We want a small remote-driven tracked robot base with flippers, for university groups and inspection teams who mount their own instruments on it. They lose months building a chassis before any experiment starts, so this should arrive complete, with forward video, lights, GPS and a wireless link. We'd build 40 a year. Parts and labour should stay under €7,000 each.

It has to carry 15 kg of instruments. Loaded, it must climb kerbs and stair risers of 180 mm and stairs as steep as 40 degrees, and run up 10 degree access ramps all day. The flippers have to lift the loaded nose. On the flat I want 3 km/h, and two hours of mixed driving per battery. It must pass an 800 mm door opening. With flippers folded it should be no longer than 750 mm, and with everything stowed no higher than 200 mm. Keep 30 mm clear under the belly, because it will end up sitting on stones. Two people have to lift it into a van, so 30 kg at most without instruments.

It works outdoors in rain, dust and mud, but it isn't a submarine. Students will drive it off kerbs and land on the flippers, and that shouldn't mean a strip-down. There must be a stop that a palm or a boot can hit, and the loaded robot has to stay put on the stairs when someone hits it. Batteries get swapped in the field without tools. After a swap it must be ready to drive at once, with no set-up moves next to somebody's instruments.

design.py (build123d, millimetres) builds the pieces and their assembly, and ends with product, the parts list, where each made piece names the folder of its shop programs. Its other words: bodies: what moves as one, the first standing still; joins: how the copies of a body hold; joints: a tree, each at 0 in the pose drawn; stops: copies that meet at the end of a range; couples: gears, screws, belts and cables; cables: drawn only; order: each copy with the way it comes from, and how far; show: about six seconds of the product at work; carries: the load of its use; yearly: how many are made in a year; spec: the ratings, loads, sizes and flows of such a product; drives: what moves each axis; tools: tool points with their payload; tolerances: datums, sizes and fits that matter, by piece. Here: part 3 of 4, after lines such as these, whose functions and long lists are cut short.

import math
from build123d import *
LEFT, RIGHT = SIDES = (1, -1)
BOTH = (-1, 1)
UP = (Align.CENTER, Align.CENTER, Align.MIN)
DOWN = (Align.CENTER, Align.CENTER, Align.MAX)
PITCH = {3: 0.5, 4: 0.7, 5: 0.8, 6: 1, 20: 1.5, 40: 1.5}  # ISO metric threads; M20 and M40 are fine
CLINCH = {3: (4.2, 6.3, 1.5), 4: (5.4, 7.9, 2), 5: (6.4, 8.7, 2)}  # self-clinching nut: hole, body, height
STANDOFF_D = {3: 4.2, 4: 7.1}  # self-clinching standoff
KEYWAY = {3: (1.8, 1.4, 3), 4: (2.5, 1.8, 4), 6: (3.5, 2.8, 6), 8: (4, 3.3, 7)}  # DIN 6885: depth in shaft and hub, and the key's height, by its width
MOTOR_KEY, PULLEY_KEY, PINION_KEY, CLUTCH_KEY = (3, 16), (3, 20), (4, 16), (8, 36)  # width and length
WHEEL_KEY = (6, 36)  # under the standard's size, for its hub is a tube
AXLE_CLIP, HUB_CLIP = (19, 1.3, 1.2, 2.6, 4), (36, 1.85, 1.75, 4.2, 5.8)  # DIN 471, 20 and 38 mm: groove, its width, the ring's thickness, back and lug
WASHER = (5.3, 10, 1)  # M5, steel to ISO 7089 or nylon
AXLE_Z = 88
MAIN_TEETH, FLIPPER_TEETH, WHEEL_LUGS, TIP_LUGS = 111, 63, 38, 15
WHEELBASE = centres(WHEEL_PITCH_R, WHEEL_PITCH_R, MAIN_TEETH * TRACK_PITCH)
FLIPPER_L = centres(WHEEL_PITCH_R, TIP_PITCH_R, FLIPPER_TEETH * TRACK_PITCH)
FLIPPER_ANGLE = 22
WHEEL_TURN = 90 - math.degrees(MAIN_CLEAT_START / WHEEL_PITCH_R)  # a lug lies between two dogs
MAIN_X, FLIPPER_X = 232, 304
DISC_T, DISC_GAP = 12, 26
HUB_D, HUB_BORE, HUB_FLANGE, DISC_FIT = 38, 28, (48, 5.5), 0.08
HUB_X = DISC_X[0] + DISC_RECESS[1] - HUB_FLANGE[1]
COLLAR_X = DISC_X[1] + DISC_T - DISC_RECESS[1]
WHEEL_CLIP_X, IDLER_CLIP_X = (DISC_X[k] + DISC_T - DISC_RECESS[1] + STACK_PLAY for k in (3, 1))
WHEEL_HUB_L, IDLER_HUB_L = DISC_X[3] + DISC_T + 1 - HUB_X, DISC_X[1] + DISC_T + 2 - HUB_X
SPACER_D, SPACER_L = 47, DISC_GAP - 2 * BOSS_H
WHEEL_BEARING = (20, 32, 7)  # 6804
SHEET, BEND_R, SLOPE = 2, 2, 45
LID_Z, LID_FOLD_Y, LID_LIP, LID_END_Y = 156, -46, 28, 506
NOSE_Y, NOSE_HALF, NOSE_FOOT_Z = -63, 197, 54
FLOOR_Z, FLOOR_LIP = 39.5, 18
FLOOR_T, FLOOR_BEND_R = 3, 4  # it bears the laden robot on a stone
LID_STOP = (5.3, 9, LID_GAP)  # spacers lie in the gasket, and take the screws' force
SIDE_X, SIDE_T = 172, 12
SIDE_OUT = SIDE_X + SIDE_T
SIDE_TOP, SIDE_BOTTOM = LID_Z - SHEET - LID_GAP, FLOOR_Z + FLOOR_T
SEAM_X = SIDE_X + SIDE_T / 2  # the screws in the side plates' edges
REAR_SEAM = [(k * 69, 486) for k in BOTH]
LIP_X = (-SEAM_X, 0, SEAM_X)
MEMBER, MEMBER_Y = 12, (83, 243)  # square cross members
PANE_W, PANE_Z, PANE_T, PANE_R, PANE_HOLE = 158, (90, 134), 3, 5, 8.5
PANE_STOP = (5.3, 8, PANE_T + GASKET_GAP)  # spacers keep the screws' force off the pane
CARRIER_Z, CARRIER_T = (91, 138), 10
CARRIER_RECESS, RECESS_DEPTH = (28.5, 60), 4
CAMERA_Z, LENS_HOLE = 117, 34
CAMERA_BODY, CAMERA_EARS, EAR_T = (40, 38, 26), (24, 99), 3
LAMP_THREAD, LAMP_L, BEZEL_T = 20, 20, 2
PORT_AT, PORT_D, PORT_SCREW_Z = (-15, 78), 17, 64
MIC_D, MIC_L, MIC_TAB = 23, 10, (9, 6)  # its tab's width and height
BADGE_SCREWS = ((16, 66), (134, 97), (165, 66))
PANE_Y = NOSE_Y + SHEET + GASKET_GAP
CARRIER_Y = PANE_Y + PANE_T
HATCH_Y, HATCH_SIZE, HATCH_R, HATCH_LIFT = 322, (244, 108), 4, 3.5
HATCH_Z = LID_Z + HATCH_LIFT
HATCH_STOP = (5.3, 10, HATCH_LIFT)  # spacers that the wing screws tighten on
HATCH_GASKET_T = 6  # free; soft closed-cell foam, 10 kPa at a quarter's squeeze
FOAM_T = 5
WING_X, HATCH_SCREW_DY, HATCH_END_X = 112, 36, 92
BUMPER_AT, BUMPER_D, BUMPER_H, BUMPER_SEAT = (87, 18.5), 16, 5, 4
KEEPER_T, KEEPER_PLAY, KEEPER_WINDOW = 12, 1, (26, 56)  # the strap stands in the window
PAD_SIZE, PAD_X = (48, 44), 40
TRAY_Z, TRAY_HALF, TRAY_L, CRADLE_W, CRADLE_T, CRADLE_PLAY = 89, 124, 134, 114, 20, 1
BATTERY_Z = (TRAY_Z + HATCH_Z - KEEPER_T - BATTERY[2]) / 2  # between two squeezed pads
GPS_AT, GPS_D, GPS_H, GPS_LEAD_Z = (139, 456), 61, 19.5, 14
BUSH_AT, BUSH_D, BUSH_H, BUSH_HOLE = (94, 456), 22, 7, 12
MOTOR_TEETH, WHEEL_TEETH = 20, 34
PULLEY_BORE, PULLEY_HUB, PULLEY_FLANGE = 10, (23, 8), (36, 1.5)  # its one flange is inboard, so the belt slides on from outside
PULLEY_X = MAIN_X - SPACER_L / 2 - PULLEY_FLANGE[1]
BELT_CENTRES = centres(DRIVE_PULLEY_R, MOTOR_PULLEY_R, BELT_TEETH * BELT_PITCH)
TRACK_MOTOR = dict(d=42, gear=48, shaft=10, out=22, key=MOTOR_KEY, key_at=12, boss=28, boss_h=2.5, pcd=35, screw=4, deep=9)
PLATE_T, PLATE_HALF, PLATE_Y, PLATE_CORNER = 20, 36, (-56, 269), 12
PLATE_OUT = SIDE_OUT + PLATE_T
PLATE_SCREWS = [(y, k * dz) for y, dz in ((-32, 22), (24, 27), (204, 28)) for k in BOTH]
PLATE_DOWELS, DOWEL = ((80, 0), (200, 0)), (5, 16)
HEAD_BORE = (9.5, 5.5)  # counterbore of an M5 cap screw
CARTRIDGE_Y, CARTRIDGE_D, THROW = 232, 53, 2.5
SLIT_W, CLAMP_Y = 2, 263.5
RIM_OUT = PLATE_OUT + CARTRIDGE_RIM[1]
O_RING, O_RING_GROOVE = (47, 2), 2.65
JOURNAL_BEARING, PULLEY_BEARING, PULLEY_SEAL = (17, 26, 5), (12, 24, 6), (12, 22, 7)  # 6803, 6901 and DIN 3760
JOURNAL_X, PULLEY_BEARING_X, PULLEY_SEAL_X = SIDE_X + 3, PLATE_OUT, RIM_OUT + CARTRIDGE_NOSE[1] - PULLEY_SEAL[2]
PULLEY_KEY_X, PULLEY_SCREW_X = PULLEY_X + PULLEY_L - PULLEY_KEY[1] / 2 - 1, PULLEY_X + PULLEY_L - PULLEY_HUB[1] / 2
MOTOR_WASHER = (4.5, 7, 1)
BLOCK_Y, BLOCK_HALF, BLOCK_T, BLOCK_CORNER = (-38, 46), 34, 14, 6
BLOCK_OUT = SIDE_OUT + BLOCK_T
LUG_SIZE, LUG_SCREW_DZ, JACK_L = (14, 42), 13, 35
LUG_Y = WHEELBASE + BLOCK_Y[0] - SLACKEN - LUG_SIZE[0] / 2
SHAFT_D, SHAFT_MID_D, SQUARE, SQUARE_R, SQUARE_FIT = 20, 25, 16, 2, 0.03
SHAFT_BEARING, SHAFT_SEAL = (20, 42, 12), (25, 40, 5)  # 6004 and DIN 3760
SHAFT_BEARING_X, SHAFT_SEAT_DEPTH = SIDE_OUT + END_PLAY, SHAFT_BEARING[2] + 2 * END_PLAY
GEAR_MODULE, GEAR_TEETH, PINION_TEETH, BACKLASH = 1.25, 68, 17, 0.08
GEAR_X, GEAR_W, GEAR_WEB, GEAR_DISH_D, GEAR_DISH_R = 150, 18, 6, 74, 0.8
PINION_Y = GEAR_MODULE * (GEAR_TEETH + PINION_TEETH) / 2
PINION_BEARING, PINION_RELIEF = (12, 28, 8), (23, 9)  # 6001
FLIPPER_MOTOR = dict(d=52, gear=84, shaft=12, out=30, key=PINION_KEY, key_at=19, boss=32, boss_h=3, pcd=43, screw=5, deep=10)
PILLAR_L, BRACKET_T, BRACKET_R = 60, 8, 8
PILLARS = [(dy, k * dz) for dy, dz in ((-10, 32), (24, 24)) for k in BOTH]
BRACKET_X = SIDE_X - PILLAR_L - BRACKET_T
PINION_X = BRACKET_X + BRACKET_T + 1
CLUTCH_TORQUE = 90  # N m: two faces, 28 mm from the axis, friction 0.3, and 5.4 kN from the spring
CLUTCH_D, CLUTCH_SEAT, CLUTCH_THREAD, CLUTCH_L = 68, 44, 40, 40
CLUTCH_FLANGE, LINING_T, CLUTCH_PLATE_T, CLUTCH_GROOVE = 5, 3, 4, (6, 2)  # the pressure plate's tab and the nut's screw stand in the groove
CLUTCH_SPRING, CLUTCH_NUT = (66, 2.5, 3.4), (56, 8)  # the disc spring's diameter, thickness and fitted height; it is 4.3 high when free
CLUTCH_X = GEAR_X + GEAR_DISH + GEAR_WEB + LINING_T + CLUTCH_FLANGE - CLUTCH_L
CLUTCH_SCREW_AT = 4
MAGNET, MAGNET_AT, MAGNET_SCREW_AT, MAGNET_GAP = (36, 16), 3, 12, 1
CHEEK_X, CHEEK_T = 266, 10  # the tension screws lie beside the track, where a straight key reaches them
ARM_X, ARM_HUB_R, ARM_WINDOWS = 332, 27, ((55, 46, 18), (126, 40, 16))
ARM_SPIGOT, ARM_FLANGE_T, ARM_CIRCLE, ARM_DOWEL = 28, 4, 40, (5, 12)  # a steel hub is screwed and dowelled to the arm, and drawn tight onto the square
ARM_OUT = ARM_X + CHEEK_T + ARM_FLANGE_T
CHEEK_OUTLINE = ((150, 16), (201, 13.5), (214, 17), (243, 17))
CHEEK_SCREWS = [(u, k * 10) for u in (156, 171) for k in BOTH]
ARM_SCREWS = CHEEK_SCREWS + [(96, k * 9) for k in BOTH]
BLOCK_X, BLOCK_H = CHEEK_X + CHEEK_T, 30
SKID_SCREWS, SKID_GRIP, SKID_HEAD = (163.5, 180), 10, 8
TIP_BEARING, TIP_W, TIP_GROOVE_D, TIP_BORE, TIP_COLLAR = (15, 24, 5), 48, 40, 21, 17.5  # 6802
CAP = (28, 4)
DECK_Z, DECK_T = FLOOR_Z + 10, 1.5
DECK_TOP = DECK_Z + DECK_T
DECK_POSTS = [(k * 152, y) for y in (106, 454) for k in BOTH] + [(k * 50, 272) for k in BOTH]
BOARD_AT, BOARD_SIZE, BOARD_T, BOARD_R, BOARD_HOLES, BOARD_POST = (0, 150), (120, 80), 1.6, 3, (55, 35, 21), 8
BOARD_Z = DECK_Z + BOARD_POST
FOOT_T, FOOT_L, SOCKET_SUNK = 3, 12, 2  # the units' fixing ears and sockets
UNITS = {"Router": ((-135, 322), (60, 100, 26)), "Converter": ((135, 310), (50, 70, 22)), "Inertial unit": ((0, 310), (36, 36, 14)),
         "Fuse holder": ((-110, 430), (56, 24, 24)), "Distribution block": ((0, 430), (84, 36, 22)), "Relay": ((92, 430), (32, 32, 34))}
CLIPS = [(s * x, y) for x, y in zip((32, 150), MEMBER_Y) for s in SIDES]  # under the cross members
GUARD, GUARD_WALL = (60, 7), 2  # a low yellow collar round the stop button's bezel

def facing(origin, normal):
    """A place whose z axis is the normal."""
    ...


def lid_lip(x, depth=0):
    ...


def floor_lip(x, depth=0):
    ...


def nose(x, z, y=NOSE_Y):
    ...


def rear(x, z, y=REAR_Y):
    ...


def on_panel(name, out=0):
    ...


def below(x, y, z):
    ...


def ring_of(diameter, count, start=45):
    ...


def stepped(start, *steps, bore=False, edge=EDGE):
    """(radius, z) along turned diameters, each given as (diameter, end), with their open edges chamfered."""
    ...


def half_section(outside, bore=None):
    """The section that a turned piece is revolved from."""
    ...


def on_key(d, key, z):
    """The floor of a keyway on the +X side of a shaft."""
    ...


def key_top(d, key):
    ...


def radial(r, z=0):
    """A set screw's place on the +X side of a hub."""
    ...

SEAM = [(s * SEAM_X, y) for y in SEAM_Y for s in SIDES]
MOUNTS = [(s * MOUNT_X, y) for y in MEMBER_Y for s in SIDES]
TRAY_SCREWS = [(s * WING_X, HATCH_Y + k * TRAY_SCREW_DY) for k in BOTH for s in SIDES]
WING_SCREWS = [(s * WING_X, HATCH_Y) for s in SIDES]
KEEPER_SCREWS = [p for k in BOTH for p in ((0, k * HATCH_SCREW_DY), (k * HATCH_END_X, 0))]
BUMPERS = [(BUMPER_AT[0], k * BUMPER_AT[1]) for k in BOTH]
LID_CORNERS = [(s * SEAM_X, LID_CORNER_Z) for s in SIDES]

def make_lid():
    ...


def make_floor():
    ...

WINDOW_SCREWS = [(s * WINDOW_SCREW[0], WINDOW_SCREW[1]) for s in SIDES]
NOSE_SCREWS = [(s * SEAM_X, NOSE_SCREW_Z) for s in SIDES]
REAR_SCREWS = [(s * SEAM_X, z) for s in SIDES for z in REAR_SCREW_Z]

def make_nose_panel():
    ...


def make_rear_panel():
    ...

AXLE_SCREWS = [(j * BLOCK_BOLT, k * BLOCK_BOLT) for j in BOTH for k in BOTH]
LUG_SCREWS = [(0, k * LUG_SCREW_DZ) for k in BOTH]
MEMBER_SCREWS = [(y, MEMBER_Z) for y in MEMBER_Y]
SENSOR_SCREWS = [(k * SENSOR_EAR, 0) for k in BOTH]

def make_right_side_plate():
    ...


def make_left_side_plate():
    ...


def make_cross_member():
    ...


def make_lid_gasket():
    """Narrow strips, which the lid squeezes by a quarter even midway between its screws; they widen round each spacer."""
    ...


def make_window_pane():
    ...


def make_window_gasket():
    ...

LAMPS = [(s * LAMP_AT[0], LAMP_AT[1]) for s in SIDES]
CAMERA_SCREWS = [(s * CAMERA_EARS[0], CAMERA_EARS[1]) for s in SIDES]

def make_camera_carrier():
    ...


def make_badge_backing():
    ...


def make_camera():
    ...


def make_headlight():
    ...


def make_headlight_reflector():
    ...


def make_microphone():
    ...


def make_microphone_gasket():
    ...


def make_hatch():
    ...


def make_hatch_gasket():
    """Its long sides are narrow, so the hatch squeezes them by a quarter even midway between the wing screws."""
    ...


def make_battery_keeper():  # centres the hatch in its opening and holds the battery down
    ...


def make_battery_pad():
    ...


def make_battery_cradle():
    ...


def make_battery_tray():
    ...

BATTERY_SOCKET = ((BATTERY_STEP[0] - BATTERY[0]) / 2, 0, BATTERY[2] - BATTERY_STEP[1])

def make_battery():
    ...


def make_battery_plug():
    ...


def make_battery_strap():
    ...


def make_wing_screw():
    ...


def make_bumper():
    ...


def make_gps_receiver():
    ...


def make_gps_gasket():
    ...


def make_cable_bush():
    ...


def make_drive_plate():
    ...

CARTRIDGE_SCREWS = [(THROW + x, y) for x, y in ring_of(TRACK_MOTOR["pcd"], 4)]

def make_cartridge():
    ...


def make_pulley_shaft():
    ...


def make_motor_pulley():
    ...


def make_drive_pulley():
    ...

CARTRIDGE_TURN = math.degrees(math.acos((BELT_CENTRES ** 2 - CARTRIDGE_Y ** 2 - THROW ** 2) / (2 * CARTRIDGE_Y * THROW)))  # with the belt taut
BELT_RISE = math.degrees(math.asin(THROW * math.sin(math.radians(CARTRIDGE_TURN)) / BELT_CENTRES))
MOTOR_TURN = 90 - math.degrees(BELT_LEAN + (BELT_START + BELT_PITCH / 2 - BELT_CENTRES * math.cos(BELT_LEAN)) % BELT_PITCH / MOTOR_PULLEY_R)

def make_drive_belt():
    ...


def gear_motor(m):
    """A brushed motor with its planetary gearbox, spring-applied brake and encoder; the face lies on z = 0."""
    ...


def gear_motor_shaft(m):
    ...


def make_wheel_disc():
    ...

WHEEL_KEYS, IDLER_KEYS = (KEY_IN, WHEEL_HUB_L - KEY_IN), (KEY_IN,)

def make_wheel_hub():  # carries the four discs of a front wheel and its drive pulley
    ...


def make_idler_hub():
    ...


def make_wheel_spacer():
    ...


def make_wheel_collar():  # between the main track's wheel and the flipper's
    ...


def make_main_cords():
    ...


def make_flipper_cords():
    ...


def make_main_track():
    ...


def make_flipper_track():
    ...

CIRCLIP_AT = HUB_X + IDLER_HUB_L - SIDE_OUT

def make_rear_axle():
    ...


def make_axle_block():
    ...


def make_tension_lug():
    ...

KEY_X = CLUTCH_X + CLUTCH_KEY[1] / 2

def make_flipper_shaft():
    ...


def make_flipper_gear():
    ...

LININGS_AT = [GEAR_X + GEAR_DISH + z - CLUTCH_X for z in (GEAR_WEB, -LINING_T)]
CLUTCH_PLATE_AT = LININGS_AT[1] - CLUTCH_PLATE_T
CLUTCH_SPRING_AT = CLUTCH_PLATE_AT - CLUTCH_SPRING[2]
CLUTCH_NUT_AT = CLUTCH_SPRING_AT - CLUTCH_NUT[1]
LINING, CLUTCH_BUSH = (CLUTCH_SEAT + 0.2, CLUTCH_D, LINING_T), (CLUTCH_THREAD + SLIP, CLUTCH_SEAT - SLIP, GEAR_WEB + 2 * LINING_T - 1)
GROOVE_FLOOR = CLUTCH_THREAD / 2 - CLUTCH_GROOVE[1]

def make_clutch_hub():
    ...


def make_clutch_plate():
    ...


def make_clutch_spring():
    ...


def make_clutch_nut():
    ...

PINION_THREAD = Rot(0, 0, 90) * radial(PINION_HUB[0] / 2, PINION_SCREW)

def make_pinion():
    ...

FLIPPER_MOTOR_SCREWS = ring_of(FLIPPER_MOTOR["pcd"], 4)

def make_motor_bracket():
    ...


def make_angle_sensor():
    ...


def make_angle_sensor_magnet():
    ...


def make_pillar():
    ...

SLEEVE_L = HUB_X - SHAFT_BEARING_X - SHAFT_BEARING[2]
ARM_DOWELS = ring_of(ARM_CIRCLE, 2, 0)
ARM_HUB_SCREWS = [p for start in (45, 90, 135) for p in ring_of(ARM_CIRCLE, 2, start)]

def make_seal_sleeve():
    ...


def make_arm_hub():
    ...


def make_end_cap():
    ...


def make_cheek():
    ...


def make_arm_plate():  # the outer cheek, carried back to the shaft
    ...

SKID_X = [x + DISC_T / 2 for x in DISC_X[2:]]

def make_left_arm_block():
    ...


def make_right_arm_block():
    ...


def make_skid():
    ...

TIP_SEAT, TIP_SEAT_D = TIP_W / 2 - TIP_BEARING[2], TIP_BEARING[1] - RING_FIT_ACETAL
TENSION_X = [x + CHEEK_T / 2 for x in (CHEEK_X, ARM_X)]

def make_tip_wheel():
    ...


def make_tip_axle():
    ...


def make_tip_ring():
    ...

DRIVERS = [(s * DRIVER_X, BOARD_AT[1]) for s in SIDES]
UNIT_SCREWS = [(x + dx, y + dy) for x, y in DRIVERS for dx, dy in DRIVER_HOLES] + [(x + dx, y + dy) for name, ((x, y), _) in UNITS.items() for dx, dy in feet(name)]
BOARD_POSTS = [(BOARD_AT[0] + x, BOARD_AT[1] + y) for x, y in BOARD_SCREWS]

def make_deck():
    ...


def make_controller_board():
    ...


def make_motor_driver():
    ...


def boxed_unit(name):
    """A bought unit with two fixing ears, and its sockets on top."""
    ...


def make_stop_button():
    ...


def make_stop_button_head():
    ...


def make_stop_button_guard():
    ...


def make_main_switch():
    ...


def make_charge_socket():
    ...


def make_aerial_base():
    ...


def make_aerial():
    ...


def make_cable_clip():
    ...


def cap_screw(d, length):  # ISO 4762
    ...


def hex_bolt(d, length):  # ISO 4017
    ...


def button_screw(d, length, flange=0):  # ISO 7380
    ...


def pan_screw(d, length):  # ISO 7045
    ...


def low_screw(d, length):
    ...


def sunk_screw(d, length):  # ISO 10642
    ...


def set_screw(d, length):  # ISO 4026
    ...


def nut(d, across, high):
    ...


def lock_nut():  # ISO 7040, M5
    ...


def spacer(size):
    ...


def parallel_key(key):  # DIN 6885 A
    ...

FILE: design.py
def circlip(size):  # DIN 471
    groove, _, thick, back, lug = size
    inner = groove / 2
    with BuildPart() as ring:
        with BuildSketch():
            with Locations((0, 0.2 * back)):
                Circle(inner + 0.8 * back)
            with Locations((0, -inner - lug / 4)):
                RectangleRounded(2.9 * lug, 1.4 * lug, 1.5)
            Circle(inner, mode=Mode.SUBTRACT)
            with Locations((0, -inner)):
                Rectangle(0.9 * lug, inner, mode=Mode.SUBTRACT)
            with Locations(*[(k * 0.95 * lug, -inner - 0.35 * lug) for k in BOTH]):
                Circle(lug / 4, mode=Mode.SUBTRACT)
        extrude(amount=thick)
    return ring.part


def make_o_ring():
    with BuildPart() as ring:
        Torus(sum(O_RING) / 2, O_RING[1] / 2)
    return ring.part


def clinch_nut(d):
    hole, body, high = CLINCH[d]
    with BuildPart() as part:
        Cylinder(body / 2, high, align=UP)
        Cylinder(hole / 2, 0.9, align=DOWN)
        Hole(d / 2)
    return part.part


def standoff(d, length):
    with BuildPart() as part:
        Cylinder(STANDOFF_D[d] / 2, length, align=UP)
        Hole(d / 2)
    return part.part


def dowel(size):  # ISO 2338
    with BuildPart() as pin:
        revolve(half_section(stepped(0, size)), Axis.Z)
    return pin.part


def bearing_ring(size, outer):
    bore, outside, wide = size
    split = bore + 0.32 * (outside - bore)
    big, small = (outside, split + 0.4) if outer else (split, bore)
    with BuildPart() as ring:
        Cylinder(big / 2, wide, align=UP)
        Hole(small / 2)
        chamfer(ring.edges().filter_by(GeomType.CIRCLE).group_by(SortBy.RADIUS)[-1 if outer else 0], 0.3)
    return ring.part


def shaft_seal(size):  # DIN 3760 A; the air side lies on z = 0
    r, high, wide = size[0] / 2, (size[1] - size[0]) / 2, size[2]
    case = [(0.93, 0), (1, 0.1), (1, 0.9), (0.93, 1), (0.76, 1), (0.72, 0.95), (0.72, 0.28)]
    lip = [(0.3, 0.28), (0.25, 0.42), (0.36, 0.6), (0.36, 0.88), (0.23, 0.95), (0, 0.72), (0.2, 0.28), (0.22, 0)]
    with BuildPart() as seal:
        with BuildSketch(Plane.XZ):
            Polygon(*[(r + a * high, b * wide) for a, b in case], *[(r + a * wide, b * wide) for a, b in lip], align=None)
        revolve(axis=Axis.Z)
    return seal.part


# ---------------------------------------------------------------- places

FLIP = Rot(180, 0, 0)
SHAFT_TURN = 180 - FLIPPER_ANGLE
PINION_TURN = -SHAFT_TURN * GEAR_TEETH / PINION_TEETH
IDLER_TURN = 180 - WHEEL_TURN - 2 * 360 / WHEEL_LUGS  # four of its windows lie over the axle block's bolts
ARM_WAY = (0, -math.cos(math.radians(FLIPPER_ANGLE)), math.sin(math.radians(FLIPPER_ANGLE)))
ARM_UP = (0, ARM_WAY[2], -ARM_WAY[1])

def side(s, x, y=0, turn=0):
    """On the axle line of side s: X points aft, Z outboard."""
    return Location(Plane(origin=(s * x, y, AXLE_Z), x_dir=(0, 1, 0), z_dir=(s, 0, 0))) * Rot(0, 0, turn)


def cartridge(s, x):
    return side(s, x, CARTRIDGE_Y, s * CARTRIDGE_TURN)


def gearbox(s, x):
    """On the track motor's axis, turned with the cartridge."""
    return cartridge(s, x) * Pos(THROW, 0)


def spindle(s, x):
    """On the track motor's axis, turned with its pulley."""
    return side(s, x, 0, s * BELT_RISE) * Pos(BELT_CENTRES, 0) * Rot(0, 0, s * MOTOR_TURN)


def wheel(s, x):
    return side(s, x, 0, s * WHEEL_TURN)


def idler(s, x):
    return side(s, x, WHEELBASE, s * IDLER_TURN)


def arm(s, x, u=0, v=0, way=1):
    """On the flipper of side s: X points to the tip, Z outboard (or inboard, with way = -1)."""
    return Location(Plane(origin=Vector(s * x, 0, AXLE_Z) + Vector(ARM_WAY) * u + Vector(ARM_UP) * v, x_dir=ARM_WAY, z_dir=(s * way, 0, 0)))


def pointing(place, axis=(0, 0, 1)):
    return [round(v, 5) for v in (place * Pos(*axis)).position - place.position]


def on_hatch(x, y, z):
    return Pos(x, HATCH_Y + y, HATCH_Z + z)


def disc_pair(axle, s, x):
    """The two discs of the track at x, with their dogs toward each other."""
    return axle(s, x - DISC_GAP / 2 - DISC_T), axle(s, x + DISC_GAP / 2 + DISC_T) * FLIP


DISCS = [place for s in SIDES for axle, x in ((wheel, MAIN_X), (wheel, FLIPPER_X), (idler, MAIN_X)) for place in disc_pair(axle, s, x)]
HUBS = ((wheel, WHEEL_HUB_L, WHEEL_KEYS, WHEEL_CLIP_X), (idler, IDLER_HUB_L, IDLER_KEYS, IDLER_CLIP_X))
WHEEL_BEARINGS = [axle(s, HUB_X + z) for s in SIDES for axle, long, _, _ in HUBS for z in (0, long - WHEEL_BEARING[2])]
BATTERY_PADS = [place * Pos(k * PAD_X, 0) for place in (on_hatch(0, 0, -KEEPER_T - FOAM_T), Pos(0, HATCH_Y, TRAY_Z)) for k in BOTH]
BATTERY_PLACE = Pos(0, HATCH_Y, BATTERY_Z)
BLOCK_BOLTS = [side(s, BLOCK_OUT, y) * Pos(*p) for s in SIDES for y, holes in ((WHEELBASE, AXLE_SCREWS), (LUG_Y, LUG_SCREWS)) for p in holes]
MOTOR_WASHERS = [cartridge(s, RIM_OUT) * Pos(*p) for s in SIDES for p in CARTRIDGE_SCREWS]
TIP_BEARINGS = [arm(s, FLIPPER_X + x, FLIPPER_L) for s in SIDES for x in (-TIP_W / 2, TIP_SEAT)]
PINION_PLACE = side(LEFT, PINION_X, PINION_Y, PINION_TURN)
CLUTCH_PLACE = side(LEFT, CLUTCH_X, 0, SHAFT_TURN)
CLUTCH_NUT_PLACE = CLUTCH_PLACE * Pos(0, 0, CLUTCH_NUT_AT) * Rot(0, 0, 180)
FLIPPER_MOTOR_PLACE, FLIPPER_SPINDLE = (side(LEFT, BRACKET_X, PINION_Y, turn) for turn in (90, PINION_TURN))
SENSOR_PLACE, MAGNET_PLACE = side(LEFT, -SIDE_X), side(LEFT, MAGNET_AT - SIDE_X, 0, 90)
MAIN_TRACKS = [side(LEFT, MAIN_X, WHEELBASE) * Rot(0, 180, 0), side(LEFT, -MAIN_X)]
FLIPPER_TRACKS = [arm(s, FLIPPER_X, way=-s) for s in SIDES]

if __name__ == "__main__":
    disc, track_motor, track_shaft = make_wheel_disc(), gear_motor(TRACK_MOTOR), gear_motor_shaft(TRACK_MOTOR)
    main_track, flipper_track = make_main_track(), make_flipper_track()
    pan_5x12, pan_5x8, low_5x12 = pan_screw(5, 12), pan_screw(5, 8), low_screw(5, 12)
    pan_3x6, pan_3x8, clinch_5, sunk_4x20 = pan_screw(3, 6), pan_screw(3, 8), clinch_nut(5), sunk_screw(4, 20)

    def placed(piece, places):
        return [place * piece for place in places]

    assembly = Compound(children=[
        Pos(SEAM_X, 0, 0) * make_left_side_plate(),  # Left side plate-1
        Pos(-SEAM_X, 0, 0) * make_right_side_plate(),  # Right side plate-1
        *placed(make_cross_member(), [Pos(0, *p) for p in MEMBER_SCREWS]),  # Cross member
        *placed(button_screw(5, 20), [facing((s * SIDE_OUT, *p), (s, 0, 0)) for s in SIDES for p in MEMBER_SCREWS]),  # Cross member screw
        Location() * make_floor(),  # Floor-1
        Location() * make_nose_panel(),  # Nose panel-1
        Location() * make_rear_panel(),  # Rear panel-1
        Location() * make_lid(),  # Lid-1
        Pos(0, 0, SIDE_TOP) * make_lid_gasket(),  # Lid gasket-1
        *placed(spacer(LID_STOP), [Pos(*p, SIDE_TOP) for p in SEAM + REAR_SEAM + MOUNTS]),  # Lid stop
        *placed(pan_5x12, [Pos(*p, LID_Z) for p in SEAM[2:]]),  # Lid screw
        *placed(pan_screw(5, 10), [Pos(*p, LID_Z) for p in REAR_SEAM]),  # Lid rear screw
        *placed(pan_screw(5, 10), [Pos(*p, LID_Z) for p in MOUNTS]),  # Mount screw
        *placed(pan_5x12, [rear(*p, LID_END_Y) for p in LID_CORNERS]),  # Lid corner screw
        *placed(low_5x12, [Pos(*p, LID_Z) for p in SEAM[:2]]),  # Lid front screw
        *placed(pan_5x12, [lid_lip(x) for x in LIP_X[::2]]),  # Lid lip screw
        lid_lip(0) * pan_5x8,  # Brow screw-1
        *placed(low_5x12, [below(*p, FLOOR_Z) for p in SEAM]),  # Floor screw
        *placed(low_screw(5, 8), [below(*p, FLOOR_Z) for p in REAR_SEAM]),  # Floor rear screw
        *placed(pan_screw(4, 12), [floor_lip(x) for x in LIP_X[::2]]),  # Floor lip screw
        floor_lip(0) * pan_screw(4, 8),  # Toe screw-1
        *placed(low_5x12, [nose(*p) for p in NOSE_SCREWS]),  # Nose screw
        *placed(pan_5x12, [rear(*p) for p in REAR_SCREWS]),  # Rear screw
        lid_lip(0, 2 * SHEET) * FLIP * clinch_5,  # Brow nut-1
        floor_lip(0, FLOOR_T + SHEET) * FLIP * clinch_nut(4),  # Toe nut-1
        *placed(clinch_5, [below(*p, SIDE_TOP - SHEET) for p in REAR_SEAM] + [Pos(*p, SIDE_BOTTOM + SHEET) for p in REAR_SEAM]),  # Rear nut

        nose(0, 0, PANE_Y) * make_window_gasket(),  # Window gasket-1
        nose(0, 0, CARRIER_Y) * make_window_pane(),  # Window pane-1
        *placed(spacer(PANE_STOP), [nose(*p, CARRIER_Y) for p in WINDOW_SCREWS]),  # Pane stop
        nose(0, 0, CARRIER_Y) * make_camera_carrier(),  # Camera carrier-1
        *placed(low_screw(5, 16), [nose(*p) for p in WINDOW_SCREWS]),  # Window screw
        nose(0, CAMERA_Z, CARRIER_Y + CARRIER_T) * make_camera(),  # Camera-1
        *placed(cap_screw(3, 8), [rear(*p, CARRIER_Y + CARRIER_T + EAR_T) for p in CAMERA_SCREWS]),  # Camera screw
        *placed(make_headlight(), [nose(*p, CARRIER_Y + RECESS_DEPTH) for p in LAMPS]),  # Headlight
        *placed(make_headlight_reflector(), [nose(*p, CARRIER_Y + RECESS_DEPTH - BEZEL_T) for p in LAMPS]),  # Headlight reflector
        nose(*PORT_AT, NOSE_Y + SHEET) * make_microphone(),  # Microphone-1
        rear(*PORT_AT, NOSE_Y + SHEET) * make_microphone_gasket(),  # Microphone gasket-1
        nose(0, 0, NOSE_Y + SHEET + PANE_T) * make_badge_backing(),  # Badge backing-1
        *placed(low_screw(3, 8), [nose(*p) for p in ((PORT_AT[0], PORT_SCREW_Z), *BADGE_SCREWS)]),  # Small nose screw
        *placed(nut(3, 5.5, 2.4), [rear(*p, NOSE_Y + SHEET + PANE_T) for p in BADGE_SCREWS]),  # Badge nut

        Pos(0, HATCH_Y, 0) * make_battery_tray(),  # Battery tray-1
        *placed(clinch_5, [below(*p, LID_Z - 2 * SHEET) for p in TRAY_SCREWS + WING_SCREWS]),  # Tray nut
        *placed(pan_5x8, [Pos(*p, LID_Z) for p in TRAY_SCREWS]),  # Tray screw
        Pos(0, HATCH_Y, TRAY_Z) * make_battery_cradle(),  # Battery cradle-1
        BATTERY_PLACE * make_battery(),  # Battery-1
        BATTERY_PLACE * make_battery_strap(),  # Battery strap-1
        BATTERY_PLACE * Pos(*BATTERY_SOCKET) * make_battery_plug(),  # Battery plug-1
        on_hatch(0, 0, 0) * make_hatch(),  # Hatch-1
        on_hatch(0, 0, -(HATCH_LIFT + HATCH_GASKET_T) / 2) * make_hatch_gasket(),  # Hatch gasket-1
        *placed(spacer(HATCH_STOP), [Pos(*p, LID_Z) for p in WING_SCREWS]),  # Hatch stop
        on_hatch(0, 0, -KEEPER_T) * make_battery_keeper(),  # Battery keeper-1
        *placed(make_battery_pad(), BATTERY_PADS),  # Battery pad
        *placed(low_5x12, [on_hatch(*p, SHEET) for p in KEEPER_SCREWS]),  # Keeper screw
        *placed(make_bumper(), [on_hatch(*p, SHEET) for p in BUMPERS]),  # Bumper
        *placed(low_screw(5, 16), [on_hatch(*p, SHEET + BUMPER_SEAT) for p in BUMPERS]),  # Bumper screw
        *placed(spacer(WASHER), [on_hatch(s * WING_X, 0, SHEET) for s in SIDES]),  # Wing washer
        *placed(make_wing_screw(), [on_hatch(s * WING_X, 0, SHEET + WASHER[2]) for s in SIDES]),  # Wing screw
        Pos(*GPS_AT, LID_Z) * make_gps_receiver(),  # GPS receiver-1
        Pos(*GPS_AT, LID_Z) * make_gps_gasket(),  # GPS gasket-1
        below(*GPS_AT, LID_Z - SHEET) * pan_3x6,  # GPS screw-1
        Pos(*BUSH_AT, LID_Z) * make_cable_bush(),  # Cable bush-1

        *placed(make_drive_plate(), [side(s, SIDE_OUT) for s in SIDES]),  # Drive plate
        *placed(cap_screw(5, 18), [side(s, SIDE_X + HEAD_BORE[1]) * Pos(*p) * FLIP for s in SIDES for p in PLATE_SCREWS]),  # Drive plate screw
        *placed(dowel(DOWEL), [side(s, SIDE_OUT - DOWEL[1] / 2) * Pos(*p) for s in SIDES for p in PLATE_DOWELS]),  # Dowel
        *placed(cap_screw(5, 80), [Pos(s * (SIDE_OUT + PLATE_T / 2), CLAMP_Y, AXLE_Z + PLATE_HALF) for s in SIDES]),  # Clamp screw
        *placed(lock_nut(), [below(s * (SIDE_OUT + PLATE_T / 2), CLAMP_Y, AXLE_Z - PLATE_HALF) for s in SIDES]),  # Clamp nut
        *placed(make_cartridge(), [cartridge(s, SIDE_X) for s in SIDES]),  # Cartridge
        *placed(make_o_ring(), [cartridge(s, SEAM_X) for s in SIDES]),  # Cartridge seal
        *placed(track_motor, [gearbox(s, SIDE_X) for s in SIDES]),  # Track motor
        *placed(track_shaft, [spindle(s, SIDE_X) for s in SIDES]),  # Track motor shaft
        *placed(parallel_key(MOTOR_KEY), [spindle(s, SIDE_X) * on_key(TRACK_MOTOR["shaft"], MOTOR_KEY, TRACK_MOTOR["key_at"]) for s in SIDES]),  # Motor key
        *placed(spacer(MOTOR_WASHER), MOTOR_WASHERS),  # Motor washer
        *placed(cap_screw(4, 45), [place * Pos(0, 0, MOTOR_WASHER[2]) for place in MOTOR_WASHERS]),  # Track motor screw
        *placed(make_pulley_shaft(), [spindle(s, JOURNAL_X) for s in SIDES]),  # Pulley shaft
        *placed(bearing_ring(JOURNAL_BEARING, True), [gearbox(s, JOURNAL_X) for s in SIDES]),  # Journal bearing outer
        *placed(bearing_ring(JOURNAL_BEARING, False), [spindle(s, JOURNAL_X) for s in SIDES]),  # Journal bearing inner
        *placed(bearing_ring(PULLEY_BEARING, True), [gearbox(s, PULLEY_BEARING_X) for s in SIDES]),  # Pulley bearing outer
        *placed(bearing_ring(PULLEY_BEARING, False), [spindle(s, PULLEY_BEARING_X) for s in SIDES]),  # Pulley bearing inner
        *placed(shaft_seal(PULLEY_SEAL), [gearbox(s, PULLEY_SEAL_X) for s in SIDES]),  # Pulley seal
        *placed(parallel_key(PULLEY_KEY), [spindle(s, 0) * on_key(PULLEY_BORE, PULLEY_KEY, PULLEY_KEY_X) for s in SIDES]),  # Pulley key
        *placed(make_motor_pulley(), [spindle(s, PULLEY_X) for s in SIDES]),  # Motor pulley
        *placed(set_screw(4, 4), [spindle(s, PULLEY_SCREW_X) * radial(key_top(PULLEY_BORE, PULLEY_KEY) + 4) for s in SIDES]),  # Pulley screw
        *placed(make_drive_belt(), [side(LEFT, s * MAIN_X, 0, BELT_RISE) for s in SIDES]),  # Drive belt

        *placed(disc, DISCS),  # Wheel disc
        *placed(make_wheel_hub(), [wheel(s, HUB_X) for s in SIDES]),  # Wheel hub
        *placed(make_idler_hub(), [idler(s, HUB_X) for s in SIDES]),  # Idler hub
        *placed(parallel_key(WHEEL_KEY), [axle(s, HUB_X) * on_key(HUB_D, WHEEL_KEY, z) for s in SIDES for axle, _, keys, _ in HUBS for z in keys]),  # Wheel key
        *placed(make_drive_pulley(), [wheel(s, MAIN_X - SPACER_L / 2) for s in SIDES]),  # Drive pulley
        *placed(make_wheel_spacer(), [axle(s, x - SPACER_L / 2) for s in SIDES for axle, x in ((wheel, FLIPPER_X), (idler, MAIN_X))]),  # Wheel spacer
        *placed(make_wheel_collar(), [wheel(s, COLLAR_X) for s in SIDES]),  # Wheel collar
        *placed(circlip(HUB_CLIP), [axle(s, x + 0.05) for s in SIDES for axle, _, _, x in HUBS]),  # Hub circlip
        *placed(bearing_ring(WHEEL_BEARING, True), WHEEL_BEARINGS),  # Wheel bearing outer
        *placed(bearing_ring(WHEEL_BEARING, False), WHEEL_BEARINGS),  # Wheel bearing inner
        *placed(main_track, MAIN_TRACKS),  # Main track
        *placed(make_main_cords(), MAIN_TRACKS),  # Main cords

        *placed(make_axle_block(), [side(s, SIDE_OUT, WHEELBASE) for s in SIDES]),  # Axle block
        *placed(make_rear_axle(), [side(s, SIDE_OUT, WHEELBASE) for s in SIDES]),  # Rear axle
        *placed(circlip(AXLE_CLIP), [side(s, SIDE_OUT + CIRCLIP_AT + 0.05, WHEELBASE) for s in SIDES]),  # Circlip
        *placed(make_tension_lug(), [side(s, SIDE_OUT, LUG_Y) for s in SIDES]),  # Tension lug
        *placed(spacer(WASHER), BLOCK_BOLTS),  # Block washer
        *placed(cap_screw(5, 25), [place * Pos(0, 0, WASHER[2]) for place in BLOCK_BOLTS]),  # Block bolt
        *placed(hex_bolt(5, JACK_L), [nose(s * (SIDE_OUT + BLOCK_T / 2), AXLE_Z, WHEELBASE + BLOCK_Y[0] - JACK_L) for s in SIDES]),  # Track tension screw
        *placed(nut(5, 8, 4.7), [nose(s * (SIDE_OUT + BLOCK_T / 2), AXLE_Z, LUG_Y - LUG_SIZE[0] / 2) for s in SIDES]),  # Track tension nut

        side(LEFT, 0, 0, SHAFT_TURN) * make_flipper_shaft(),  # Flipper shaft-1
        side(LEFT, 0, 0, SHAFT_TURN) * on_key(SHAFT_MID_D, CLUTCH_KEY, KEY_X) * parallel_key(CLUTCH_KEY),  # Clutch key-1
        side(LEFT, GEAR_X, 0, SHAFT_TURN) * make_flipper_gear(),  # Flipper gear-1
        CLUTCH_PLACE * make_clutch_hub(),  # Clutch hub-1
        CLUTCH_PLACE * radial(key_top(SHAFT_MID_D, CLUTCH_KEY) + 4, CLUTCH_SCREW_AT) * set_screw(4, 4),  # Clutch screw-1
        CLUTCH_PLACE * Pos(0, 0, CLUTCH_L - CLUTCH_FLANGE - CLUTCH_BUSH[2]) * spacer(CLUTCH_BUSH),  # Clutch bush-1
        *placed(spacer(LINING), [CLUTCH_PLACE * Pos(0, 0, z) for z in LININGS_AT]),  # Clutch lining
        CLUTCH_PLACE * Pos(0, 0, CLUTCH_PLATE_AT) * make_clutch_plate(),  # Clutch plate-1
        CLUTCH_PLACE * Pos(0, 0, CLUTCH_SPRING_AT) * make_clutch_spring(),  # Clutch spring-1
        CLUTCH_NUT_PLACE * make_clutch_nut(),  # Clutch nut-1
        CLUTCH_NUT_PLACE * radial(GROOVE_FLOOR + 8, CLUTCH_NUT[1] / 2) * set_screw(4, 8),  # Clutch nut screw-1
        SENSOR_PLACE * make_angle_sensor(),  # Angle sensor-1
        *placed(cap_screw(4, 10), [SENSOR_PLACE * Pos(*p, FOOT_T) for p in SENSOR_SCREWS]),  # Sensor screw
        MAGNET_PLACE * make_angle_sensor_magnet(),  # Angle sensor magnet-1
        MAGNET_PLACE * radial(SHAFT_MID_D / 2 + 4, MAGNET_SCREW_AT) * set_screw(4, 4),  # Magnet screw-1
        PINION_PLACE * make_pinion(),  # Pinion-1
        PINION_PLACE * PINION_THREAD * set_screw(5, 5),  # Pinion screw-1
        FLIPPER_SPINDLE * on_key(FLIPPER_MOTOR["shaft"], PINION_KEY, FLIPPER_MOTOR["key_at"]) * parallel_key(PINION_KEY),  # Pinion key-1
        side(LEFT, SIDE_X, PINION_Y) * bearing_ring(PINION_BEARING, True),  # Pinion bearing outer-1
        side(LEFT, SIDE_X, PINION_Y) * bearing_ring(PINION_BEARING, False),  # Pinion bearing inner-1
        side(LEFT, BRACKET_X, PINION_Y) * make_motor_bracket(),  # Motor bracket-1
        *placed(make_pillar(), [side(LEFT, SIDE_X, PINION_Y) * Pos(*p) * FLIP for p in PILLARS]),  # Pillar
        *placed(cap_screw(5, 16), [side(LEFT, BRACKET_X, PINION_Y) * Pos(*p) * FLIP for p in PILLARS]),  # Bracket screw
        FLIPPER_MOTOR_PLACE * gear_motor(FLIPPER_MOTOR),  # Flipper motor-1
        FLIPPER_SPINDLE * gear_motor_shaft(FLIPPER_MOTOR),  # Flipper motor shaft-1
        *placed(cap_screw(5, 16), [side(LEFT, BRACKET_X + BRACKET_T, PINION_Y) * Pos(*p) for p in FLIPPER_MOTOR_SCREWS]),  # Flipper motor screw
        *placed(bearing_ring(SHAFT_BEARING, True), [side(s, SHAFT_BEARING_X) for s in SIDES]),  # Shaft bearing outer
        *placed(bearing_ring(SHAFT_BEARING, False), [side(s, SHAFT_BEARING_X) for s in SIDES]),  # Shaft bearing inner
        *placed(shaft_seal(SHAFT_SEAL), [side(s, PLATE_OUT - SHAFT_SEAL[2]) for s in SIDES]),  # Shaft seal
        *placed(make_seal_sleeve(), [side(s, HUB_X - SLEEVE_L) for s in SIDES]),  # Seal sleeve
        *placed(make_end_cap(), [side(s, ARM_OUT) for s in SIDES]),  # End cap
        *placed(sunk_screw(6, 20), [side(s, ARM_OUT + CAP[1]) for s in SIDES]),  # End screw

        *placed(make_arm_hub(), [arm(s, ARM_X) for s in SIDES]),  # Arm hub
        *placed(sunk_screw(5, 14), [arm(s, ARM_OUT, *p) for s in SIDES for p in ARM_HUB_SCREWS]),  # Arm hub screw
        *placed(dowel(ARM_DOWEL), [arm(s, ARM_OUT - ARM_DOWEL[1], *p) for s in SIDES for p in ARM_DOWELS]),  # Arm dowel
        *placed(make_arm_plate(), [arm(s, ARM_X) for s in SIDES]),  # Arm plate
        *placed(make_cheek(), [arm(s, BLOCK_X, way=-1) for s in SIDES]),  # Cheek
        arm(LEFT, FLIPPER_X) * Rot(90, 0, 0) * make_left_arm_block(),  # Left arm block-1
        arm(RIGHT, FLIPPER_X, way=-1) * Rot(90, 0, 0) * make_right_arm_block(),  # Right arm block-1
        *placed(sunk_4x20, [arm(s, ARM_X + CHEEK_T, *p) for s in SIDES for p in ARM_SCREWS]),  # Arm screw
        *placed(sunk_4x20, [arm(s, CHEEK_X, *p, way=-1) for s in SIDES for p in CHEEK_SCREWS]),  # Cheek screw
        *placed(make_skid(), [arm(s, x, way=s) for s in SIDES for x in SKID_X]),  # Skid
        *placed(cap_screw(4, 20), [arm(s, x, u, -BLOCK_H / 2 - SKID_GRIP, s) * Rot(-90, 0, 0) for s in SIDES for x in SKID_X for u in SKID_SCREWS]),  # Skid screw
        *placed(make_tip_axle(), [arm(s, FLIPPER_X, FLIPPER_L) for s in SIDES]),  # Tip axle
        *placed(make_tip_ring(), [arm(s, FLIPPER_X + TIP_W / 2, FLIPPER_L) for s in SIDES]),  # Tip ring
        *placed(make_tip_wheel(), [arm(s, FLIPPER_X, FLIPPER_L) for s in SIDES]),  # Tip wheel
        *placed(bearing_ring(TIP_BEARING, True), TIP_BEARINGS),  # Tip bearing outer
        *placed(bearing_ring(TIP_BEARING, False), TIP_BEARINGS),  # Tip bearing inner
        *placed(cap_screw(5, 30), [arm(s, x) * radial(CHEEK_OUTLINE[-1][0]) for s in SIDES for x in TENSION_X]),  # Tip tension screw
        *placed(flipper_track, FLIPPER_TRACKS),  # Flipper track
        *placed(make_flipper_cords(), FLIPPER_TRACKS),  # Flipper cords

        Pos(0, 0, DECK_Z) * make_deck(),  # Deck-1
        *placed(standoff(4, DECK_Z - FLOOR_Z), [Pos(*p, FLOOR_Z) for p in DECK_POSTS]),  # Deck post
        *placed(pan_screw(4, 8), [Pos(*p, DECK_TOP) for p in DECK_POSTS]),  # Deck screw
        *placed(standoff(3, BOARD_POST), [Pos(*p, DECK_Z) for p in BOARD_POSTS]),  # Board post
        Pos(*BOARD_AT, BOARD_Z) * make_controller_board(),  # Controller board-1
        *placed(pan_3x6, [Pos(*p, BOARD_Z + BOARD_T) for p in BOARD_POSTS]),  # Board screw
        *placed(make_motor_driver(), [Pos(*p, DECK_TOP) for p in DRIVERS]),  # Motor driver
        Pos(*UNITS["Router"][0], DECK_TOP) * boxed_unit("Router"),  # Router-1
        Pos(*UNITS["Converter"][0], DECK_TOP) * boxed_unit("Converter"),  # Converter-1
        Pos(*UNITS["Inertial unit"][0], DECK_TOP) * boxed_unit("Inertial unit"),  # Inertial unit-1
        Pos(*UNITS["Fuse holder"][0], DECK_TOP) * boxed_unit("Fuse holder"),  # Fuse holder-1
        Pos(*UNITS["Distribution block"][0], DECK_TOP) * boxed_unit("Distribution block"),  # Distribution block-1
        Pos(*UNITS["Relay"][0], DECK_TOP) * boxed_unit("Relay"),  # Relay-1
        *placed(clinch_nut(3), [below(*p, DECK_Z) for p in UNIT_SCREWS]),  # Deck nut
        *placed(pan_3x8, [Pos(*p, DECK_TOP + FOOT_T) for p in UNIT_SCREWS]),  # Unit screw
        *placed(make_cable_clip(), [Pos(*p, SIDE_TOP - MEMBER) for p in CLIPS]),  # Cable clip

        on_panel("Stop button") * make_stop_button_guard(),  # Stop button guard-1
        on_panel("Stop button", GUARD_WALL) * make_stop_button(),  # Stop button-1
        on_panel("Stop button", GUARD_WALL) * make_stop_button_head(),  # Stop button head-1
        on_panel("Stop button", -SHEET - 6) * nut(22, 26, 6),  # Stop button nut-1
        on_panel("Main switch") * make_main_switch(),  # Main switch-1
        on_panel("Main switch") * nut(12, 16, 2.5),  # Main switch nut-1
        on_panel("Charge socket") * make_charge_socket(),  # Charge socket-1
        on_panel("Charge socket") * nut(16, 18, 2),  # Charge socket nut-1
        on_panel("Aerial") * make_aerial_base(),  # Aerial base-1
        on_panel("Aerial") * make_aerial(),  # Aerial-1
        on_panel("Aerial", -SHEET - 2) * nut(6, 8, 2),  # Aerial nut-1
    ])


# ---------------------------------------------------------------- the product

ALUMINIUM, SHEET_ALLOY, ACETAL = "aluminium 6061-T6", "aluminium 5052-H32", "acetal (POM)"
STEEL, ALLOY_STEEL, STAINLESS = "steel C45", "alloy steel 42CrMo4", "stainless steel 303"  # the alloy steel is bought hardened and tempered
PAYLOAD = 15  # kg, on the complete robot
POWDER, ANODISED, BLACK, BLACKENED, ZINC = "#14161c paint", "black anodised", "black plastic", "blackened steel", "zinc steel"
MADE = {
    (SHEET_ALLOY, POWDER): ["Lid", "Floor", "Nose panel", "Rear panel", "Hatch"],
    (SHEET_ALLOY, "aluminium"): ["Battery tray", "Deck"],
    (ALUMINIUM, ANODISED): ["Left side plate", "Right side plate", "Drive plate", "Cartridge", "Axle block", "Tension lug", "Arm plate", "Cheek", "Left arm block",
                            "Right arm block", "Wheel hub", "Idler hub", "Wheel spacer", "Wheel collar", "Rear axle", "Tip ring"],
    (ALUMINIUM, "aluminium"): ["Camera carrier", "Motor bracket", "Cross member"],
    (ACETAL, BLACK): ["Wheel disc", "Tip wheel", "Skid"],
    (ALLOY_STEEL, BLACKENED): ["Flipper gear", "Pinion", "Arm hub"],  # the hub, like tip axle and end cap, has black zinc, named by its look
    (ALLOY_STEEL, ZINC): ["Flipper shaft"],
    (STEEL, BLACKENED): ["Tip axle", "End cap"],
    (STAINLESS, "stainless steel"): ["Pulley shaft", "Seal sleeve"],
    ("acrylic", "clear"): ["Window pane"],
    ("acrylic", "#c8401c plastic"): ["Badge backing"],
    ("ABS", BLACK): ["Battery keeper"],
    ("foam", "black foam"): ["Lid gasket", "Window gasket", "Microphone gasket", "Battery pad", "Battery cradle"],
    ("foam", "#b9b29c foam"): ["Hatch gasket", "GPS gasket"],
    ("rubber NR", "#26282c rubber"): ["Main track", "Flipper track"],
    ("FR4", "green plastic"): ["Controller board"]}
STANDARD = {
    "ISO7045 M5x12": ["Lid screw", "Lid lip screw", "Lid corner screw", "Rear screw"], "ISO7045 M5x10": ["Lid rear screw", "Mount screw"],
    "ISO7045 M5x8": ["Tray screw", "Brow screw"], "ISO7045 M4x12": ["Floor lip screw"],
    "ISO7045 M4x8": ["Deck screw", "Toe screw"], "ISO7045 M3x8": ["Unit screw"], "ISO7045 M3x6": ["GPS screw", "Board screw"], "ISO7380 M5x20": ["Cross member screw"],
    "ISO4762 M3x8": ["Camera screw"], "ISO4762 M4x20": ["Skid screw"], "ISO4762 M4x45": ["Track motor screw"], "ISO4762 M4x10": ["Sensor screw"],
    "ISO4762 M5x16": ["Bracket screw", "Flipper motor screw"], "ISO4762 M5x18": ["Drive plate screw"], "ISO4762 M5x30": ["Tip tension screw"],
    "ISO4017 M5x35": ["Track tension screw"], "ISO4762 M5x80": ["Clamp screw"], "ISO4762 M5x25": ["Block bolt"], "ISO7089 M5": ["Block washer"], "NYLON M5": ["Wing washer"],
    "ISO10642 M4x20": ["Arm screw", "Cheek screw"], "ISO10642 M5x14": ["Arm hub screw"], "ISO10642 M6x20": ["End screw"], "ISO2338 5x12": ["Arm dowel"],
    "ISO4026 M4x4": ["Pulley screw", "Clutch screw", "Magnet screw"], "ISO4026 M4x8": ["Clutch nut screw"], "ISO4026 M5x5": ["Pinion screw"],
    "ISO4032 M3": ["Badge nut"], "ISO4032 M5": ["Track tension nut"], "ISO7040 M5": ["Clamp nut"], "ISO2338 5x16": ["Dowel"], "ORING 47x2": ["Cartridge seal"],
    "CLINCH M5": ["Brow nut", "Rear nut", "Tray nut"], "CLINCH M4": ["Toe nut"], "CLINCH M3": ["Deck nut"], "STANDOFF M4x10": ["Deck post"], "STANDOFF M3x8": ["Board post"]}
for name, size in (("Wheel", 6804), ("Shaft", 6004), ("Pulley", 6901), ("Journal", 6803), ("Tip", 6802), ("Pinion", 6001)):  # all are sealed, 2RS, and named by size only
    STANDARD.setdefault(f"BEARING {size}", []).extend([f"{name} bearing outer", f"{name} bearing inner"])


def thread(d, start, end, male=False, pitch=None):
    return {"male": male, "d": d, "pitch": pitch or PITCH[d], "from": list(start), "to": list(end)}


def outer_thread(d, top, tip, pitch=None):
    return [thread(d, (0, 0, top), (0, 0, tip), True, pitch)]


def inner_thread(d, top, bottom, pitch=None):
    return [thread(d, (0, 0, top), (0, 0, bottom), False, pitch)]


def set_screw_thread(outside, inside, z):
    return [thread(4, (outside, 0, z), (inside, 0, z))]


def unit(name, finish, grams, **more):
    return {"bought": name, "finish": finish, "grams": grams, **more}


def wafer(d, length):
    return {"bought": f"wafer head screw M{d} x {length}, cross recess", "finish": ZINC, "material": "mild steel S235", "threads": outer_thread(d, 0, -length)}


def key_of(key):
    return {"bought": f"parallel key DIN 6885 A {key[0]} x {KEYWAY[key[0]][2]} x {key[1]}", "finish": "steel", "material": STEEL}


def round_spacer(size):
    return {"bought": f"aluminium round spacer M5 x {size[2]}, plain, outside {size[1]}", "finish": "aluminium", "material": ALUMINIUM}


def face_threads(m):
    return [thread(m["screw"], (*p, 0), (*p, -m["deep"])) for p in ring_of(m["pcd"], 4)]


# All three gearmotors have the same 80 W motor. Their brakes close without current, and hold more than the drives' peak
VOLTS, MOTOR_VOLTS, STAGE_EFFICIENCY = 22.2, 24, 0.95
TRACK_RATING = dict(amps=4.6, rpm=220, torque=2.8, limit=12, ratio=WHEEL_TEETH / MOTOR_TEETH)  # 26 to 1; the gearbox bears 8 N m
FLIPPER_RATING = dict(amps=4, rpm=40, torque=10, limit=8, ratio=GEAR_TEETH / PINION_TEETH)  # 150 to 1; the gearbox bears 30 N m, and the clutch slips when it has 22.5


def gear_motor_name(m, r, brake):
    return (f"planetary gear motor {m['d']} mm, {MOTOR_VOLTS} V {r['amps']} A, {r['rpm']} rpm, {r['torque']} N m, keyed shaft, "
            f"with spring-applied brake {brake} N m, encoder and thermistor")


def rated(r):
    """What a gearmotor gives at its joint: for good, at its driver's current limit, and on the battery's voltage."""
    torque = r["torque"] * r["ratio"] * STAGE_EFFICIENCY
    return {"rated": round(torque, 1), "peak": round(torque * r["limit"] / r["amps"], 1), "speed": int(6 * r["rpm"] * VOLTS / MOTOR_VOLTS / r["ratio"]), "brake": True}


TRACK_GEARMOTOR, FLIPPER_GEARMOTOR = gear_motor_name(TRACK_MOTOR, TRACK_RATING, 0.3), gear_motor_name(FLIPPER_MOTOR, FLIPPER_RATING, 0.2)
HEADLIGHT, STOP = "LED headlight M20, 24 V 2 W", "emergency stop button 22 mm, 40 mm mushroom, latching, 1 NC 24 V 3 A"
SWITCH, SOCKET, AERIAL = "sealed toggle switch 24 V 50 A", "sealed circular socket M16, 2 female contacts 7 A", "flexible dipole aerial 2.4 GHz with friction swivel, panel mount"
CLUTCH = f"friction torque limiter {CLUTCH_D} mm, bore {SHAFT_MID_D} with keyway, 40 to 140 N m, set to {CLUTCH_TORQUE}"
ANGLE_SENSOR = f"through-shaft magnetic angle sensor, absolute over 360 degrees, bore {SHAFT_MID_D}, 5 V 15 mA"
BOUGHT = {
    "Lid front screw": wafer(5, 12), "Floor screw": wafer(5, 12), "Nose screw": wafer(5, 12), "Window screw": wafer(5, 16), "Bumper screw": wafer(5, 16),
    "Keeper screw": wafer(5, 12), "Floor rear screw": wafer(5, 8), "Small nose screw": wafer(3, 8),
    "Wing screw": unit("wing screw M5 x 16, American form", ZINC, 7, threads=outer_thread(5, 0, -16)),
    "Lid stop": round_spacer(LID_STOP), "Pane stop": round_spacer(PANE_STOP), "Hatch stop": round_spacer(HATCH_STOP),
    "Motor washer": unit("bonded washer M4, 4.5 x 7 x 1", ZINC, 0.2),
    "Main cords": unit("polyester tension cord 0.8 mm, 76 m, on nylon facing cloth 0.5 mm", "black fabric", 70, material="fabric"),
    "Flipper cords": unit("polyester tension cord 0.8 mm, 43 m, on nylon facing cloth 0.5 mm", "black fabric", 40, material="fabric"),
    "Cable clip": unit("self-adhesive cable clip for 6 mm", "white plastic", 0.5, material="PA6"),
    "Pillar": unit("hexagon standoff M5 x 60, male-female", ZINC, 38, threads=outer_thread(5, 0, -10) + inner_thread(5, PILLAR_L, PILLAR_L - 12)),
    "Clutch key": key_of(CLUTCH_KEY), "Pinion key": key_of(PINION_KEY), "Pulley key": key_of(PULLEY_KEY), "Motor key": key_of(MOTOR_KEY), "Wheel key": key_of(WHEEL_KEY),
    "Circlip": unit("circlip DIN 471 20 x 1.2", BLACKENED, 1.3, material="spring steel", flexible=True),
    "Hub circlip": unit("circlip DIN 471 38 x 1.75", BLACKENED, 5.6, material="spring steel", flexible=True),
    "Shaft seal": unit("shaft seal DIN 3760 A 25 x 40 x 5", "black rubber", 7, material="rubber NBR"),
    "Pulley seal": unit("shaft seal DIN 3760 A 12 x 22 x 7", "black rubber", 3, material="rubber NBR"),
    "Motor pulley": unit("timing pulley HTD 20-5M-15, one flange, bore 10 with keyway", ANODISED, 37,
                         threads=set_screw_thread(PULLEY_HUB[0] / 2, key_top(PULLEY_BORE, PULLEY_KEY), PULLEY_SCREW_X - PULLEY_X)),
    "Drive pulley": unit("timing pulley HTD 34-5M-15, no hub or flanges, bore 38 with keyway", ANODISED, 42),
    "Drive belt": unit("timing belt HTD 600-5M-15", "black rubber", 36, material="rubber CR"),
    "Track motor": unit(TRACK_GEARMOTOR, "steel", 810, threads=face_threads(TRACK_MOTOR)), "Track motor shaft": unit(TRACK_GEARMOTOR, "steel", 18),
    "Flipper motor": unit(FLIPPER_GEARMOTOR, "steel", 1450, threads=face_threads(FLIPPER_MOTOR)), "Flipper motor shaft": unit(FLIPPER_GEARMOTOR, "steel", 34),
    "Clutch hub": unit(CLUTCH, BLACKENED, 322, material=STEEL, threads=outer_thread(CLUTCH_THREAD, LININGS_AT[1], 0)
                       + set_screw_thread(CLUTCH_THREAD / 2, key_top(SHAFT_MID_D, CLUTCH_KEY), CLUTCH_SCREW_AT)),
    "Clutch nut": unit(CLUTCH, BLACKENED, 71, material=STEEL, threads=inner_thread(CLUTCH_THREAD, 0, CLUTCH_NUT[1])
                       + set_screw_thread(CLUTCH_NUT[0] / 2, CLUTCH_THREAD / 2, CLUTCH_NUT[1] / 2)),
    "Clutch plate": unit(CLUTCH, BLACKENED, 74, material=STEEL), "Clutch spring": unit(CLUTCH, BLACKENED, 43, material="spring steel"),
    "Clutch lining": unit(CLUTCH, "#6b5a45 plastic", 11, material="phenolic laminate"), "Clutch bush": unit(CLUTCH, "bronze", 25, material="phosphor bronze"),
    "Angle sensor": unit(ANGLE_SENSOR, BLACK, 22),
    "Angle sensor magnet": unit(ANGLE_SENSOR, "aluminium", 28, threads=set_screw_thread(MAGNET[0] / 2, SHAFT_MID_D / 2, MAGNET_SCREW_AT)),
    "Camera": unit("network camera 640 x 480 with audio, 12 V 4 W", BLACK, 75),
    "Headlight": unit(HEADLIGHT, BLACK, 18, threads=outer_thread(LAMP_THREAD, 0, -LAMP_L)), "Headlight reflector": unit(HEADLIGHT, "chrome", 1),
    "Microphone": unit("sealed electret microphone", "#55544e plastic", 8, threads=[thread(3, (0, PORT_SCREW_Z - PORT_AT[1], 0), (0, PORT_SCREW_Z - PORT_AT[1], -MIC_TAB[1]))]),
    "GPS receiver": unit("GPS receiver 5 Hz, 5 V 0.5 W", BLACK, 62, threads=inner_thread(3, 0, 5)),
    "Cable bush": unit("sealing grommet for a 12 mm hole, grips a lead of 2.8 to 3.5 mm", "#8d948c rubber", 3, material="rubber EPDM"),
    "Bumper": unit("screw-on bumper 16 x 5", BLACK, 1, material="PA6"),
    "Battery": unit("lithium polymer battery 22.2 V 10 Ah with protection board and thermistor", "#2a4f9c plastic", 1400),
    "Battery plug": unit("XT90 plug, 2 poles, 90 A", "yellow plastic", 8, material="PA6"),
    "Battery strap": unit("battery pull strap, self-adhesive webbing 20 x 1", "#c0281e fabric", 4, material="fabric"),
    "Motor driver": unit("dual motor driver 24 V 2 x 25 A with heat sink, set current limit and current read-back", ANODISED, 90),
    "Router": unit("wireless router with serial port, 12 V 5 W", "grey plastic", 170),
    "Converter": unit("DC-DC converter 24 V to 12 V 3 A", "aluminium", 110),
    "Inertial unit": unit("nine-axis inertial sensor, 5 V 0.2 W", "red plastic", 22),
    "Fuse holder": unit("fuse holder with blade fuses, 40 A main and 7.5 A charge", BLACK, 40),
    "Distribution block": unit("distribution block 60 A with branch fuses of 30 A, 10 A and twice 3 A", "grey plastic", 95),
    "Relay": unit("power relay, coil 24 V 2 W, contact 70 A", BLACK, 45),
    "Stop button": unit(STOP, BLACK, 35, threads=outer_thread(22, 0, -13, 1)), "Stop button head": unit(STOP, "red plastic", 16),
    "Stop button guard": unit("low yellow collar 60 mm for a 22 mm stop button", "yellow plastic", 8, material="PA6"),
    "Stop button nut": unit("panel nut M22 x 1", BLACK, 2, threads=inner_thread(22, 0, 6, 1)),
    "Main switch": unit(SWITCH, "steel", 38, threads=outer_thread(12, -SHEET, 9, 0.75)), "Main switch nut": unit("panel nut M12 x 0.75", "steel", 2, threads=inner_thread(12, 0, 2.5, 0.75)),
    "Charge socket": unit(SOCKET, "chrome", 14, threads=outer_thread(16, -SHEET, 9.5, 1)), "Charge socket nut": unit("panel nut M16 x 1", "chrome", 1.3, threads=inner_thread(16, 0, 2, 1)),
    "Aerial": unit(AERIAL, BLACK, 14), "Aerial base": unit(AERIAL, BLACK, 6, threads=outer_thread(6, 0, -10, 0.75)),
    "Aerial nut": unit("panel nut M6 x 0.75", "brass", 0.4, threads=inner_thread(6, 0, 2, 0.75))}
HAND = {LEFT: "left", RIGHT: "right"}


def every(name, count=2):
    return [f"{name}-{k + 1}" for k in range(count)]


def of(s, name, each=1):
    """The copies of a piece on one side."""
    return every(name, 2 * each)[:each] if s == LEFT else every(name, 2 * each)[each:]


def one(s, name, k=0, each=1):
    return of(s, name, each)[k]


def rings(s, name, k=0, each=1):
    return [one(s, f"{name} bearing {ring}", k, each) for ring in ("outer", "inner")]


def put(what, way=None, travel=30):
    return {"put": [what] if isinstance(what, str) else what, **({"from": list(way), "travel": travel} if way else {})}


def built(name, way, travel, *steps):
    """A group that is built aside, and then put in."""
    return [{"group": name, "steps": list(steps)}, put("@" + name, way, travel)]


def looped(copies):
    return {"put": copies, "in_place": "wound"}


TOP, UNDER, FORE, AFT = (0, 0, 1), (0, 0, -1), (0, -1, 0), (0, 1, 0)
BROW, TOE = pointing(lid_lip(0)), pointing(floor_lip(0))


def back(way):
    return [-v for v in way]


def side_steps(s):
    out, inward, hand = (s, 0, 0), (-s, 0, 0), HAND[s]
    return built(
        f"{hand} side", out, 180, put(f"{hand.title()} side plate-1"),
        *([put(rings(s, "Pinion"), inward), put(every("Pillar", 4), inward)] if s == LEFT else
          [put(["Angle sensor-1", "Angle sensor magnet-1"], inward), put(every("Sensor screw"), inward)]),
        *built(f"{hand} drive plate", out, 30, put(of(s, "Drive plate")), put(of(s, "Dowel", 2), inward), put(rings(s, "Shaft"), inward)),
        put(of(s, "Drive plate screw", 6), inward),
        *built(f"{hand} axle", out, 30, put(of(s, "Axle block")), put(of(s, "Rear axle"), inward, 80)),
        put(of(s, "Tension lug"), out), *[put(of(s, name, 6)[:2] + of(s, name, 6)[4:], out) for name in ("Block washer", "Block bolt")],
        *built(f"{hand} jack screw", FORE, 40, put(of(s, "Track tension screw")), put(of(s, "Track tension nut"), AFT, 35)))
